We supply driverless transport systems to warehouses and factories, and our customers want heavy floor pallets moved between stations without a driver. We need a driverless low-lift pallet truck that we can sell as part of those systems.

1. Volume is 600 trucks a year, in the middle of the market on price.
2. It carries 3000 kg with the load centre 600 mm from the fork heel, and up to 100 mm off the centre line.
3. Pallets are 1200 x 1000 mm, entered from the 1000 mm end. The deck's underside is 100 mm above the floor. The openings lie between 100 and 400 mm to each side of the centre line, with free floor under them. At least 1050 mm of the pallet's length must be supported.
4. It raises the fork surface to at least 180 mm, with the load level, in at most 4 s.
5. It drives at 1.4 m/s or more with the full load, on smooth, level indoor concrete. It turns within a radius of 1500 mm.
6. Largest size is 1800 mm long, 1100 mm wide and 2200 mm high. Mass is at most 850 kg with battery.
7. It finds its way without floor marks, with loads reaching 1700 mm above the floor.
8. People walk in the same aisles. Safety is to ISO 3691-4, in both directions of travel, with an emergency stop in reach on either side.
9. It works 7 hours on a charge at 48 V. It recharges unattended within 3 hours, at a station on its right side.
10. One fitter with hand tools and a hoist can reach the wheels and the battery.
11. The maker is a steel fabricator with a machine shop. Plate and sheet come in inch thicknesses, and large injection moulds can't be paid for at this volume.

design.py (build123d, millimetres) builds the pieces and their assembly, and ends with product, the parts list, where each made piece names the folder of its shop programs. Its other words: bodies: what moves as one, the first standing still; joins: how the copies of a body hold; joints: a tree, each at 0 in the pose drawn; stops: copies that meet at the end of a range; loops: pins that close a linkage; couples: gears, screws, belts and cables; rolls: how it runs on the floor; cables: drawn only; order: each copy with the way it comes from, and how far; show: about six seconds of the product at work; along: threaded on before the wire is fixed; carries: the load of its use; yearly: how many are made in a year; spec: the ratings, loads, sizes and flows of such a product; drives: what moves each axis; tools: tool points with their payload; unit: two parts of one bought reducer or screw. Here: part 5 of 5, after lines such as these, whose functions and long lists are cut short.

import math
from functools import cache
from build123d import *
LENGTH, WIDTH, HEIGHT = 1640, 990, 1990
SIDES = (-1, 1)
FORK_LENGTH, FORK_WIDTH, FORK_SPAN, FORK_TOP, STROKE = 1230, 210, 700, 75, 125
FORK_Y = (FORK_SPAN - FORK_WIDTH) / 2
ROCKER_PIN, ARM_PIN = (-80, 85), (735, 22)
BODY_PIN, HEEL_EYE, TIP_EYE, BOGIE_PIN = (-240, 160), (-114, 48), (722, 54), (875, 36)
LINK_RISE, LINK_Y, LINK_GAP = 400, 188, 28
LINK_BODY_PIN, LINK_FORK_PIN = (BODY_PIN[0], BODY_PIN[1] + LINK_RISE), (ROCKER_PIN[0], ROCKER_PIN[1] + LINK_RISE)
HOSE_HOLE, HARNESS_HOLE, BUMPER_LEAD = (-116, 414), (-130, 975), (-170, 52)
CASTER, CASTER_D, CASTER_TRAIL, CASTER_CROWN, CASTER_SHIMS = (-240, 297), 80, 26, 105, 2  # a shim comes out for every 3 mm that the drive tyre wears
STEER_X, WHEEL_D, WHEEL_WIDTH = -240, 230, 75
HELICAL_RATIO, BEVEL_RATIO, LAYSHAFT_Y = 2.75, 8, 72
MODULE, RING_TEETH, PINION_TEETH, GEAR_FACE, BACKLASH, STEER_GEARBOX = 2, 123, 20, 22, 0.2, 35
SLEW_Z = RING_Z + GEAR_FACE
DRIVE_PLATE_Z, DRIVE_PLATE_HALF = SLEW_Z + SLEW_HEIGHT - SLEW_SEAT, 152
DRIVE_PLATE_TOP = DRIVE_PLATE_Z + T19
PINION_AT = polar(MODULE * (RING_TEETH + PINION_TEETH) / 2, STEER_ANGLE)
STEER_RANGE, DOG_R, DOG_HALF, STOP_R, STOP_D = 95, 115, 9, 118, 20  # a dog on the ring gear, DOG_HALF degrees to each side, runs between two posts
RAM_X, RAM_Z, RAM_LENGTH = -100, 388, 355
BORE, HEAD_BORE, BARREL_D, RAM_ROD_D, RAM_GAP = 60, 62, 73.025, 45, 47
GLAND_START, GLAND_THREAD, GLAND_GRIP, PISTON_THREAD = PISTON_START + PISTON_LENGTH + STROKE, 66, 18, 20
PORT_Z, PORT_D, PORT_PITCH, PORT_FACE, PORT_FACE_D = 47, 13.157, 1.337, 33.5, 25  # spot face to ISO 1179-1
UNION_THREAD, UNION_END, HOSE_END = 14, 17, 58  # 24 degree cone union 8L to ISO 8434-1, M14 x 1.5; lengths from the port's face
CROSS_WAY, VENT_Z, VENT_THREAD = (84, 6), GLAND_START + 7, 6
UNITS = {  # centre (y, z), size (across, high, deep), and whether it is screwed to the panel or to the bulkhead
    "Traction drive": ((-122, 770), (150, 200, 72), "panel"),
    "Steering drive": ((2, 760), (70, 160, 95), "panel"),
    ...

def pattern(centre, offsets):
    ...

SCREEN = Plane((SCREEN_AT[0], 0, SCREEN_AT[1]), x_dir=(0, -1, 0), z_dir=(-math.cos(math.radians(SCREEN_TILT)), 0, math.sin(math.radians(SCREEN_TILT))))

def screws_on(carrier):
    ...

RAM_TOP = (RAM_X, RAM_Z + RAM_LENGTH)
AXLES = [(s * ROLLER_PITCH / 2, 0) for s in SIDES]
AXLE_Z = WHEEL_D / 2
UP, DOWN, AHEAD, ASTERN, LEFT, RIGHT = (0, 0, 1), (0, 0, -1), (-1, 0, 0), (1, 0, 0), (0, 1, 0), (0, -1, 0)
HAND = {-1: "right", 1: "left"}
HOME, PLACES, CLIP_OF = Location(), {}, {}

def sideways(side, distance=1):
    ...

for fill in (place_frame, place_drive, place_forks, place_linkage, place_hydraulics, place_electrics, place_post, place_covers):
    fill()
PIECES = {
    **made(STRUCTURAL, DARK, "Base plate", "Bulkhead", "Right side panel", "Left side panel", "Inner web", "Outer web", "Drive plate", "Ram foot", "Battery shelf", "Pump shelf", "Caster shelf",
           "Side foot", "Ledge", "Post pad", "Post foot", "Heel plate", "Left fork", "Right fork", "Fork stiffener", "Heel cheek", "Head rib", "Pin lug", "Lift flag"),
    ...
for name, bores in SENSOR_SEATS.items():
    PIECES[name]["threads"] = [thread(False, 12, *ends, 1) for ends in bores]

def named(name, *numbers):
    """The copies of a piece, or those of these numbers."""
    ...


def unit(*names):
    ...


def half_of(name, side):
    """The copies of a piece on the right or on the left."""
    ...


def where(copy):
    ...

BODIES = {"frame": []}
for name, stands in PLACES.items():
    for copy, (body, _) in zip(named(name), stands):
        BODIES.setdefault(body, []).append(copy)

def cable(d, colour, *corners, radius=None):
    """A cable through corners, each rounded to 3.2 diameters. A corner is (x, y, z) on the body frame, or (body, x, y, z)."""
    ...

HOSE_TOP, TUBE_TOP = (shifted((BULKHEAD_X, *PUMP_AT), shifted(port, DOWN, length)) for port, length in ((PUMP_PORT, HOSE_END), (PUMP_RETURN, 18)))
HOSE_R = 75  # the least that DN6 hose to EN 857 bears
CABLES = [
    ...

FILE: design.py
    cable(11, "black", HOSE_TOP, *[(HOSE_TOP[0], y, HOSE_HOLE[1]) for y in (HOSE_TOP[1], 154)], *[("barrel", RAM_X, y, RAM_Z + PORT_Z) for y in (113, PORT_FACE + HOSE_END)], radius=HOSE_R),
    cable(4, "white", TUBE_TOP, (*TUBE_TOP[:2], 470), *[(HOSE_HOLE[0] - 8, y, HOSE_HOLE[1]) for y in (245, 135)], (-140, 104, 470), (-140, 104, 570),
          *[("barrel", *p, RAM_Z + VENT_Z) for p in ((-178, 40), (-178, 0), (RAM_X - BARREL_D / 2 - 18, 0))]),
]


def pairs(first, second, how):
    """Shares the copies of first evenly among those of second."""
    a, b = (named(n) if isinstance(n, str) else n for n in (first, second))
    return [[copy, b[k * len(b) // len(a)], how] for k, copy in enumerate(a)]


SIDE_PANELS, FORKS, ROCKERS = ([f"{hand} {name}-1" for hand in ("Right", "Left")] for name in ("side panel", "fork", "rocker"))
GUARDS, LINERS = (["Right guard-1", "Left guard-1"], ["Right liner-1", "Left liner-1"])
SHELVES = ["Battery shelf-1", "Pump shelf-1"]
WELDS = [  # MAG fillet welds; the stiffeners' roots and the barrel are welded right through in their grooves
    ("Skirt lug", "Base plate"), (GUARDS, "Base plate"), ("Inner web", "Base plate"), ("Outer web", "Base plate"), ("Ledge", "Inner web"), ("Inner web", "Bulkhead"), ("Outer web", "Bulkhead"),
    ("Ram foot", "Bulkhead"), ("Caster shelf", "Outer web"), (SHELVES, "Outer web"), (SHELVES, "Bulkhead"), ("Battery rail", "Battery shelf"), (SIDE_PANELS, "Bulkhead"), (SIDE_PANELS, SHELVES),
    ("Side foot", "Bulkhead"), ("Side foot", "Base plate"), ("Caster shelf", "Side foot"),
    ("Post pad", "Bulkhead"), ("Outer web", "Post pad"), ("Outer web", "Deck shelf"), ("Band bar", "Deck shelf"), ("Cover tab", SIDE_PANELS), ("Charge bracket", "Right side panel"),
    (LINERS, "Skirt"), ("Long tab", "Skirt"), ("Short tab", "Skirt"),
    (FORKS, "Heel plate"), ("Fork stiffener", "Heel plate"), ("Fork stiffener", FORKS), ("Heel cheek", "Heel plate"), ("Head rib", "Heel plate"), ("Pin lug", "Heel plate"),
    ("Lift flag", "Heel plate"), ("Torsion crank", "Torsion tube"),
    ("Upright", "Post foot"), ("Upright", "Top bar"), ("Upright", "Cross bar"), ("Upright", "Post cap"), ("Upright", "Screen bracket"),
    ("Head box", "Head back"), ("Head shelf", "Head box"), ("Head frame", "Head box"), ("Head gusset", "Head frame"), ("Head gusset", "Head back"), ("Barrel", "Ram base"),
]
PRESS_FITS = [
    ("Rocker bush", ROCKERS), (named("Link bush", 1, 4), ROCKERS), (named("Link bush", 2, 3, 5, 6), "Upper link"), ("Eye bush", ["Rod eye-1", "Push rod-1", "Rod eye-2", "Push rod-2"]),
    ("Arm bush", "Roller arm"), ("Bogie bush", "Bogie plate"), ("Ram bush", unit("Ram base", "Ram rod")), ("Fork lock pin", named("Fork stiffener", 1, 4)), ("Arm lock pin", "Roller arm"),
    (named("Axle lock pin", 1, 3, 2, 4, 5, 7, 6, 8), "Bogie plate"), ("Bearing outer ring", "Roller core"), ("Standoff", "Control panel"),
    (named("Link pin", 1, 2, 4, 5), "Outer web"), (named("Link pin", 3, 6), named("Pin lug", 4, 8)), ("Rocker pin", "Heel cheek"),
    ("Ram pin", ["Ram foot-1", "Head rib-2"]), ("Rod pin", [ROCKERS[0], "Roller arm-1", ROCKERS[1], "Roller arm-2"]), ("Crank pin", ROCKERS), ("Crank pin", "Torsion crank"),
    ("Battery plug", "Battery"),  # its sprung contacts grip
    ("Insert", "Screen back"),  # melted in with a hot iron
    ("Piston seal", "Piston"), ("Stud seal", "Ram rod"), ("Head seal", "Gland"),  # stretched into their grooves
]
JOINS = [
    *[join for a, b in WELDS for join in pairs(a, b, "weld")],
    *[join for a, b in PRESS_FITS for join in pairs(a, b, "press")],
    *[[clip, pin, "snap"] for pin, clip in CLIP_OF.items()],
    *pairs("Grommet", unit("Upright", "Screen bracket"), "snap"), *pairs("Shelf grommet", "Head shelf", "snap"), *pairs("Web grommet", "Outer web", "snap"),
    *pairs("Loop grommet", "Bulkhead", "snap"), *pairs("Hose grommet", ["Inner web-2", "Outer web-2"], "snap"), *pairs("Window edging", "Control panel", "snap"),
    *pairs("Rivet nut", "Upright", "crimp"),
    *pairs("Roller tyre", "Roller core", "overmould"),
    *[join for a, b in (("Seam strap", "Cover"), ("Seam strap", "Kick band"), ("Grip", "Cover"), ("Display", "Bezel"), ("Bumper", "Base plate"), ("Tip bumper", "Tip bracket")) for join in pairs(a, b, "glue")],
]


def hinge(name, on, moves, at, axis=LEFT, **more):
    return {"name": name, "type": "hinge", "on": on, "moves": moves, "at": list(at), "axis": list(axis), **more}


def point(pin, y):
    return [pin[0], y, pin[1]]


LINK_SWING, ROD_SWING, ARM_SWING, RAM_SWING = 42, 41, 57.5, 2.4  # the links have no stops of their own: the cylinder's stroke ends their travel
JOINTS = [
    hinge("steer", "frame", "steering head", (STEER_X, 0, SLEW_Z + 19), UP, range=[-STEER_RANGE, STEER_RANGE]),
    hinge("steering pinion", "frame", "steering pinion", (STEER_X + PINION_AT[0], PINION_AT[1], DRIVE_PLATE_Z), UP),
    hinge("traction", "steering head", "drive wheel", (STEER_X, 30, AXLE_Z)),
    hinge("layshaft", "steering head", "layshaft", (STEER_X, LAYSHAFT_Y, 220), UP),
    hinge("traction rotor", "frame", "traction rotor", (STEER_X, 0, DRIVE_PLATE_TOP + 10), UP),
    hinge("ram tilt", "frame", "barrel", point((RAM_X, RAM_Z), 0), range=[0, RAM_SWING]),
    {"name": "lift", "type": "slide", "on": "barrel", "moves": "ram", "at": [RAM_X, 0, RAM_Z + GLAND_START], "axis": list(UP), "range": [0, STROKE]},
    hinge("rockers", "frame", "rockers", point(BODY_PIN, -LINK_Y), range=[-LINK_SWING, 0]),
    hinge("heel", "rockers", "forks", point(ROCKER_PIN, -FORK_Y), range=[0, LINK_SWING]),
]
LOOPS = [{"between": ["ram", "forks"], "at": point(RAM_TOP, 0), "axis": list(LEFT)}]
for s in SIDES:
    hand, y = HAND[s], s * FORK_Y
    JOINTS += [
        hinge(f"{hand} link", "frame", f"{hand} link", point(LINK_BODY_PIN, s * LINK_Y), range=[-LINK_SWING, 0]),
        hinge(f"{hand} rod", "rockers", f"{hand} rod", point(HEEL_EYE, y), range=[0, ROD_SWING]),
        hinge(f"{hand} arm", "forks", f"{hand} arm", point(ARM_PIN, y), range=[0, ARM_SWING]),
        hinge(f"{hand} bogie", f"{hand} arm", f"{hand} bogie", point(BOGIE_PIN, y), range=[-ARM_SWING, 0], after={"lift": STROKE}, holds_by="load"),  # the floor keeps it level
        *[hinge(f"{hand} {end} roller", f"{hand} bogie", f"{hand} {end} roller", point(axle, y)) for axle, end in zip(pattern(BOGIE_PIN, AXLES), ("front", "rear"))],
        hinge(f"{hand} caster", "frame", f"{hand} caster", (CASTER[0], s * CASTER[1], CASTER_CROWN + 10), UP),
        hinge(f"{hand} caster wheel", f"{hand} caster", f"{hand} caster wheel", (CASTER[0] + CASTER_TRAIL, s * CASTER[1], CASTER_D / 2)),
    ]
    LOOPS += [{"between": [f"{hand} link", "forks"], "at": point(LINK_FORK_PIN, s * LINK_Y), "axis": list(LEFT)},
              {"between": [f"{hand} rod", f"{hand} arm"], "at": point(TIP_EYE, y), "axis": list(LEFT)}]
LOOPS += [{"between": ["rockers", body], "at": point(pin, y), "axis": list(LEFT)} for body, pin, y in (("frame", BODY_PIN, LINK_Y), ("forks", ROCKER_PIN, FORK_Y))]

FAR = 1500


def put(what, way, travel=FAR):
    return {"put": named(what) if isinstance(what, str) and what in PLACES else [what] if isinstance(what, str) else what, "from": list(way), "travel": travel}


def put_by(what, *moves):
    return {"put": named(what) if isinstance(what, str) and what in PLACES else [what] if isinstance(what, str) else what, "path": [list(m) for m in moves]}


def first(*what):
    return {"put": [copy for name in what for copy in (named(name) if name in PLACES else [name])]}


def group(name, *steps):
    return {"group": name, "steps": list(steps)}


def axis_of(copy, sense=1):
    return tuple(round(sense * v, 5) + 0.0 for v in where(copy).z_axis.direction)


def along_axis(what, travel=FAR, sense=1):
    """Screws, nuts and bushes come along their own axes: one step for each direction."""
    ways = {}
    for copy in named(what) if isinstance(what, str) else what:
        ways.setdefault(axis_of(copy, sense), []).append(copy)
    return [put(names, way, travel) for way, names in ways.items()]


OUT_AHEAD, OUT_UP, OUT_DOWN = (-FAR, 0, 0), (0, 0, FAR), (0, 0, -FAR)


def weld_body_frame():
    return [
        first("Base plate"), put("Skirt lug", UP), put("Inner web", UP), put("Ledge", UP), put("Bulkhead", ASTERN), put("Ram foot", AHEAD), put("Outer web", UP), put("Caster shelf", UP),
        put(SHELVES, UP), put("Battery rail", UP), *[put([panel, foot], sideways(s)) for s, panel, foot in zip(SIDES, SIDE_PANELS, named("Side foot"))], put(GUARDS, UP),
        put("Post pad", UP), put("Deck shelf", AHEAD), put("Band bar", AHEAD), put("Cover tab", AHEAD), put("Charge bracket", RIGHT), put("Loop grommet", ASTERN),
        *[put_by(grommet, sideways(s, 25), OUT_AHEAD) for s, grommet in zip(SIDES, named("Hose grommet"))],
    ]


def build_linkage(side):
    """One side's rollers, bogie, arm, push rod and rocker, pinned together on the bench."""
    hand, mine, steps = HAND[side], lambda name: half_of(name, side), []
    for k in range(2):
        bearing = lambda end: [mine(f"Bearing {race} ring")[2 * k + end] for race in ("inner", "outer")]
        steps.append(group(f"{hand} roller {k + 1}", first(mine("Roller core")[k]), {"put": [mine("Roller tyre")[k]], "in_place": "poured"},  # moulded onto its primed core
                           put(bearing(0), RIGHT), put(mine("Roller sleeve")[k], LEFT), put(bearing(1), LEFT)))
    plates, spacers, nipples, rod_way, back_way = mine("Bogie plate"), mine("Roller spacer"), mine("Grease nipple"), *(axis_of(mine("Rod adjuster")[0], sense) for sense in (1, -1))
    steps += [
        group(f"{hand} bogie", first(plates[1]), put(mine("Roller axle"), LEFT), put(spacers[1::2], RIGHT), put(f"@{hand} roller 1", RIGHT), put(f"@{hand} roller 2", RIGHT), put(spacers[::2], RIGHT),
              put(plates[0], RIGHT), *along_axis(mine("Bogie bush")), put(mine("Axle lock pin"), UP)),
        group(f"{hand} rod", first(*mine("Rod adjuster")), put(mine("Eye nut"), back_way), put(mine("Rod nut"), rod_way), put(mine("Rod eye"), back_way), put(mine("Push rod"), rod_way), put(mine("Eye bush"), LEFT)),
        group(f"{hand} rocker", first(ROCKERS[side > 0]), put([mine("Rocker bush")[0], mine("Link bush")[0]], sideways(-side)), put(mine("Rocker bush")[1], sideways(side)), put(nipples[0], UP)),
        group(f"{hand} linkage", first(*mine("Roller arm")), *along_axis(mine("Arm bush")), put(f"@{hand} bogie", ASTERN), put(mine("Bogie pin"), LEFT), put(mine("Arm lock pin"), UP),
              put(f"@{hand} rod", AHEAD), put(f"@{hand} rocker", UP), put(mine("Rod pin"), sideways(side)), put(nipples[1:3], sideways(side)),
              *[put_by(CLIP_OF[pin], sideways(-side, 6), way) for pin, way in zip(mine("Rod pin"), (OUT_DOWN, OUT_UP))], put(nipples[3], UP)),
        group(f"{hand} link", first(*mine("Upper link")), put(mine("Link bush")[1:], LEFT)),
    ]
    return steps


def build_fork_frame():
    """The stiffeners are welded on first, from both sides, and their outer beads dressed flush for the forks."""
    steps = [first("Heel plate"), put("Fork stiffener", ASTERN), put(FORKS, UP), put("Head rib", AHEAD), put("Pin lug", AHEAD), put("Lift flag", AHEAD),
             *[put(half_of("Heel cheek", s), sideways(s)) for s in SIDES]]
    for s in SIDES:
        hand, mine = HAND[s], lambda name: half_of(name, s)
        clips = [CLIP_OF[pin] for pin in (mine("Link pin")[2], *mine("Rocker pin"))]
        steps += [
            put(f"@{hand} linkage", DOWN), put(mine("Arm pin"), sideways(s)), put(mine("Fork lock pin"), DOWN), put(mine("Rocker pin"), sideways(s)), put(f"@{hand} link", AHEAD),
            put(mine("Link pin")[2], sideways(s)), put_by(clips, sideways(-s, 20), OUT_AHEAD), put(mine("Cable clip"), DOWN), put_by(mine("Clip screw"), sideways(-s, 40), OUT_UP),
            put(f"@{hand} tip", ASTERN), put(mine("Tip shim"), DOWN), put(mine("Tip screw")[:4], sideways(s)), put_by(mine("Tip screw")[4:], sideways(-s, 30), OUT_UP),
        ]
    tips = [group(f"{HAND[s]} tip", first(*half_of("Tip bracket", s)), put(half_of("Tip sensor", s), AHEAD), put(half_of("Tip sensor nut", s), AHEAD), put(half_of("Tip bumper", s), ASTERN)) for s in SIDES]
    torsion = group("torsion tube", first("Torsion tube"), *[put(half_of("Torsion crank", s), sideways(s)) for s in SIDES])
    steps += [put("@torsion tube", AHEAD), *[put_by(half_of(name, s), sideways(-s, 60), OUT_AHEAD) for name in ("Crank pin", "Crank screw") for s in SIDES],
              put("Pallet sensor", AHEAD), put("Pallet sensor nut", AHEAD), put("Loop clip", AHEAD), put("Loop screw", AHEAD)]
    return [*build_linkage(-1), *build_linkage(1), *tips, torsion, group("fork frame", *steps)]


def fit_drives():
    return [
        group("cylinder", first("Barrel"), put("Ram base", DOWN), put("@ram", UP), put("@gland", UP), put("Ram bush", LEFT), put("Hose adapter-1", LEFT), put("Tube fitting-1", AHEAD)),
        put("@cylinder", AHEAD), put_by("Ram pin-1", (0, 95, 0), OUT_AHEAD), put_by(CLIP_OF["Ram pin-1"], (0, -6, 0), OUT_AHEAD),
        put_by(["Hose fitting-1", "Swivel nut-1"], (0, 15, 0), OUT_AHEAD),  # the hose is led through the webs' grommets, and its other nut waits for the pump
        group("drive plate", first("Drive plate"), put("Stop post", DOWN), put("Post screw", UP)), put("@drive plate", AHEAD), put_by("Plate screw", (0, 0, 45), OUT_AHEAD),
        put_by(unit("Steering motor", "Steering shaft"), (0, 0, 125), OUT_AHEAD), put_by("Steering screw", (0, 0, 240), OUT_AHEAD), put("Pinion", DOWN), put("Pinion washer", DOWN), put("Pinion screw", DOWN),
        group("drive unit", first("Gearbox housing", "Gearbox input", "Gearbox layshaft", "Gearbox hub"), put(unit("Wheel centre", "Drive tyre"), RIGHT), *along_axis("Wheel screw"),
              put("Ring gear", UP), put("Stop dog", UP), put("Dog screw", UP), put(unit("Slew inner ring", "Slew outer ring"), UP), *along_axis("Ring screw")),
        put("@drive unit", DOWN), put_by("Slew screw", (0, 0, 45), (0, 0, 200), OUT_AHEAD),
        put_by("Mesh guard", (0, 0, -150), (0, 8, 0), OUT_DOWN), put("Guard screw", DOWN),
        put_by("Angle sensor", (0, 0, 90), OUT_AHEAD), put_by("Angle sensor nut", (0, 0, 40), OUT_AHEAD),
        put_by(unit("Traction stator", "Traction rotor", "Traction brake", "Traction encoder"), (0, 0, 290), OUT_AHEAD), put_by("Motor screw", (0, 0, 330), OUT_AHEAD),
        put_by("Zero sensor", (0, 0, 75), OUT_AHEAD), put_by("Zero sensor nut", (0, 0, 40), OUT_AHEAD),
    ]


def join_frames():
    steps = [put("@fork frame", ASTERN), put_by("Ram pin-2", (0, 95, 0), OUT_AHEAD), put_by(CLIP_OF["Ram pin-2"], (0, -6, 0), OUT_AHEAD)]
    for k, s in enumerate(SIDES, 1):
        low, high = half_of("Link pin", s)[:2]
        steps += [put([low, high], sideways(s)), put_by(CLIP_OF[low], sideways(-s, 8), OUT_DOWN), put_by(CLIP_OF[high], sideways(-s, 8), OUT_AHEAD),
                  put([f"Caster {part}-{k}" for part in ("plate", "fork", "wheel")], DOWN), *[put(shim, AHEAD) for shim in half_of("Caster shim", s)]]
    skirt = group("skirt", first("Skirt"), put(LINERS, UP), *along_axis("Long tab"), *along_axis("Short tab"))
    return [*steps, put("Caster screw", DOWN), skirt, put("@skirt", AHEAD), *along_axis("Skirt screw")]


def fit_scanner(side):
    mine, name = lambda piece: half_of(piece, side), f"{HAND[side]} scanner"
    return [group(name, first(*mine("Scanner foot")), put(mine("Scanner"), UP), put(mine("Scanner screw"), DOWN)), put_by(f"@{name}", (0, 0, 85), sideways(side, FAR)),
            put_by(mine("Scanner foot screw"), (0, 0, 100), sideways(side, FAR)), put(f"{HAND[side].title()} hood", sideways(side)), put(mine("Hood screw"), sideways(side))]


def fit_electrics():
    on_panel, on_bulkhead = ([name for name, u in UNITS.items() if u[2] == carrier] for carrier in ("panel", "bulkhead"))
    count = len(screws_on("panel"))
    return [
        *[put_by(grommet, sideways(s, 30), OUT_AHEAD) for s, grommet in zip(SIDES, named("Web grommet"))],
        put("Lift sensor", AHEAD), put("Lift sensor nut", AHEAD),
        group("pump", first("Pump unit"), put(["Hose adapter-2", "Tube fitting-2"], DOWN)), put("@pump", AHEAD), put("Pump screw", ASTERN),
        put_by(["Hose fitting-2", "Swivel nut-2"], (0, 0, -15), OUT_AHEAD),
        put(unit(*on_bulkhead[:-1]), AHEAD), put(named("Unit screw")[count:-2], AHEAD), *[put_by(what, (-110, 0, 0), OUT_UP) for what in (on_bulkhead[-1], named("Unit screw")[-2:])],
        put("Speaker", AHEAD), put_by("Speaker screw", (0, 0, 60), OUT_AHEAD),
        put("Battery", AHEAD), put_by(named("Battery screw", 1, 2), (0, 0, 30), OUT_AHEAD), put_by(named("Battery screw", 3, 4), (-60, 0, 0), (0, 0, 30), (-100, 0, 0), (0, -FAR, 0)),
        put_by("Rail screw", (0, 0, 40), OUT_AHEAD), put_by("Battery plug", (0, 0, 30), OUT_AHEAD),
        group("controls", first("Control panel"), put("Standoff", ASTERN), put("Window edging", ASTERN), put("IO board", AHEAD), put("Board screw", AHEAD), put(unit(*on_panel), AHEAD), put(named("Unit screw")[:count], AHEAD)),
        put("@controls", AHEAD), put("Panel screw", AHEAD),
        *[step for s in SIDES for step in fit_scanner(s)], put("Bumper", AHEAD),
    ]


def fit_covers():
    return [
        group("cover", first("Cover"), put("Kick band", DOWN), put("Seam strap", ASTERN), *[put_by(half_of("Grip", s), sideways(-s, 30), (FAR, 0, 0)) for s in SIDES]),
        put("@cover", AHEAD), *along_axis("Cover screw"), put("Band", AHEAD), put("Band washer", AHEAD), put("Band screw", AHEAD),
        group("deck", first("Deck"), *along_axis("Stop collar"), *along_axis(unit("Stop button", "Push button", "Key switch")), *along_axis("Control nut", sense=-1)),
        put_by("@deck", (0, 0, 6), OUT_AHEAD), put("Deck washer", UP), put("Deck screw", UP), put("Antenna", UP),
        put_by("@screen", tuple(SCREEN.z_dir * 6), (0, 0, 130), OUT_AHEAD), *along_axis("Screen screw"),
        put("Lead bush", RIGHT), put("Charge block", RIGHT), put("Block screw", RIGHT),
        *[group(f"strip {k}", first(f"Charge strip-{k}"), put(f"Lead terminal-{k}", LEFT), put(f"Strip screw-{3 * k}", RIGHT)) for k in (1, 2)],
        put("@strip 1", RIGHT), put("@strip 2", RIGHT), put(named("Strip screw", 1, 2, 4, 5), RIGHT),
    ]


def fit_post():
    face = tuple(SCREEN.z_dir)
    rear = tuple(-v for v in face)
    lamps = [group(f"{HAND[s]} lamp", first(*half_of("Lamp carrier", s)), put(half_of("Signal lamp", s), sideways(s)), *along_axis(half_of("Lamp screw", s))) for s in SIDES]
    return [
        *lamps,
        group("screen", first("Screen back"), put("Insert", rear), put("@bezel", face), put("Bezel screw", rear)),
        group("lidar", first("Lidar plate"), put(unit("Lidar base", "Lidar housing", "Lidar optics"), UP), put("Lidar screw", DOWN), put("Cage rod", UP), put("Cage screw", DOWN)),
        group("head", first("Head back"), put("Head box", AHEAD), put("Head shelf", UP), put("Head frame", AHEAD), put("Head gusset", UP), put(unit("Spot lamp", "Spot lens"), AHEAD), put("Spot screw", DOWN),
              put("Shelf grommet", UP), put("Level post", UP), put("@lidar", UP), put("Level screw", UP), put("Lidar roof", UP), put("Roof screw", UP)),
        group("post", first("Post foot"), put("Upright", UP), put(unit("Cross bar", "Top bar", "Screen bracket"), AHEAD), put("Post cap", UP), *[put(f"@{HAND[s]} lamp", sideways(s)) for s in SIDES],
              *along_axis("Carrier screw"), *[put_by(g, sideways(-s, 20), OUT_AHEAD) for s, g in zip(SIDES, named("Grommet"))], put("Grommet-3", face),
              put("Camera", AHEAD), put_by("Camera screw", (0, 0, 40), (FAR, 0, 0)), put("Rivet nut", AHEAD), put("@head", AHEAD), put("Head screw", AHEAD)),
        put("Top plate", UP), *along_axis("Top screw"), *along_axis("Hoist plug"), *along_axis("Side screw"), put("@post", UP), put_by("Foot screw", (0, 0, 40), (FAR, 0, 0)),
    ]


ORDER = [  # every steel thread, the piston's and the gland's too, is wetted with medium-strength threadlocker
    *weld_body_frame(),
    group("ram", first("Ram rod"), put("Stud seal", DOWN), put("Piston", DOWN), put("Piston seal", DOWN), {"put": named("Guide ring"), "in_place": "wound"}),
    group("gland", first("Gland"), put("Head seal", DOWN), put("Rod seal", DOWN), put("Wiper", UP)),
    group("bezel", first("Bezel"), put("Display", tuple(-v for v in SCREEN.z_dir))),
    *fit_drives(), *build_fork_frame(), *join_frames(), *fit_electrics(), *fit_post(), *fit_covers(),
]

RAM_AREA, PUMP_BAR, RELIEF_BAR = math.pi * BORE**2 / 4, 160, 140  # the rated load asks 111 bar, wherever it stands
TRACTION_RATIO, STEER_RATIO = HELICAL_RATIO * BEVEL_RATIO, STEER_GEARBOX * RING_TEETH / PINION_TEETH
LIFT_STEPS = [(0, 0), (50, 20.6), (75, 31.5), (100, 43.5), (STROKE, 57.4)]  # stroke, and the angle by which the floor turns each bogie back
lifting = lambda steps: [{"move": {"lift": mm, "right bogie": -angle, "left bogie": -angle}, "seconds": 0.35, "steady": True} for mm, angle in steps]

product = {
    "name": "Driverless low-lift pallet truck, 3000 kg",
    "yearly": 600,
    "pieces": PIECES,
    "bodies": BODIES,
    "joins": JOINS,
    "joints": JOINTS,
    "loops": LOOPS,
    "stops": [{"joint": "lift", "at": 0, "between": ["Piston-1", "Ram base-1"]}, {"joint": "lift", "at": STROKE, "between": ["Piston-1", "Gland-1"]},
              *[{"joint": "steer", "at": s * STEER_RANGE, "between": ["Stop dog-1", post]} for s, post in zip(SIDES, named("Stop post"))]],
    "couples": [
        {"follows": "steering pinion", "drive": "steer", "ratio": -RING_TEETH / PINION_TEETH, "between": ["Pinion-1", "Ring gear-1"]},
        {"follows": "layshaft", "drive": "traction", "ratio": BEVEL_RATIO, "between": ["Gearbox layshaft-1", "Gearbox hub-1"], "unit": True},
        {"follows": "traction rotor", "drive": "layshaft", "ratio": -HELICAL_RATIO, "between": ["Gearbox input-1", "Gearbox layshaft-1"], "unit": True},
    ],
    "drives": [  # motors at 3000 rpm: 9.5 N m rated and 28 peak; 1.27 rated and 2.5 at the current limit that guards the pinion's key
        {"joint": "traction", "by": ["Traction stator-1", "Traction rotor-1"], "rated": round(9.5 * TRACTION_RATIO * 0.95), "peak": round(28 * TRACTION_RATIO * 0.95), "speed": 800, "brake": True, "with": "steer"},
        {"joint": "steer", "by": ["Steering motor-1", "Steering shaft-1"], "rated": round(1.27 * STEER_RATIO * 0.85), "peak": round(2.5 * STEER_RATIO * 0.85), "speed": 84},
        {"joint": "lift", "by": ["Barrel-1", "Ram rod-1"], "rated": round(RAM_AREA * 13), "peak": round(RAM_AREA * RELIEF_BAR / 10), "speed": 40, "brake": True},  # no brake, but a check valve holds the load
    ],
    "tools": [{"on": "Right fork-1", "at": [600, 0, FORK_TOP], "payload_kg": 3000}],
    "carries": [{"on": FORKS, "newtons": 29430}],
    "rolls": {"along": list(AHEAD), "driven_by": "traction", "wheels": [
        ["traction", "Drive tyre-1"], *[[f"{HAND[s]} caster wheel", f"Caster wheel-{k}"] for k, s in enumerate(SIDES, 1)],
        *[[f"{HAND[s]} {end} roller", tyre] for s in SIDES for end, tyre in zip(("front", "rear"), half_of("Roller tyre", s))]]},
    "cables": CABLES,
    "order": ORDER,
    "show": [
        {"move": {"traction": 360}, "seconds": 1.2},
        *lifting(LIFT_STEPS[1:]),
        {"move": {"traction": -180}, "seconds": 1.2},
        {"move": {"steer": STEER_RANGE}, "seconds": 1.15},
        {"move": {"steer": 0}, "seconds": 1.15},
        *lifting(LIFT_STEPS[-2::-1]),
    ],
    "spec": {"size": [LENGTH, WIDTH, HEIGHT], "grams": 750000, "volts": 48, "run_hours": 7, "loads": [{"in": part, "bar": PUMP_BAR} for part in ("Barrel-1", "Gland-1")]},
}
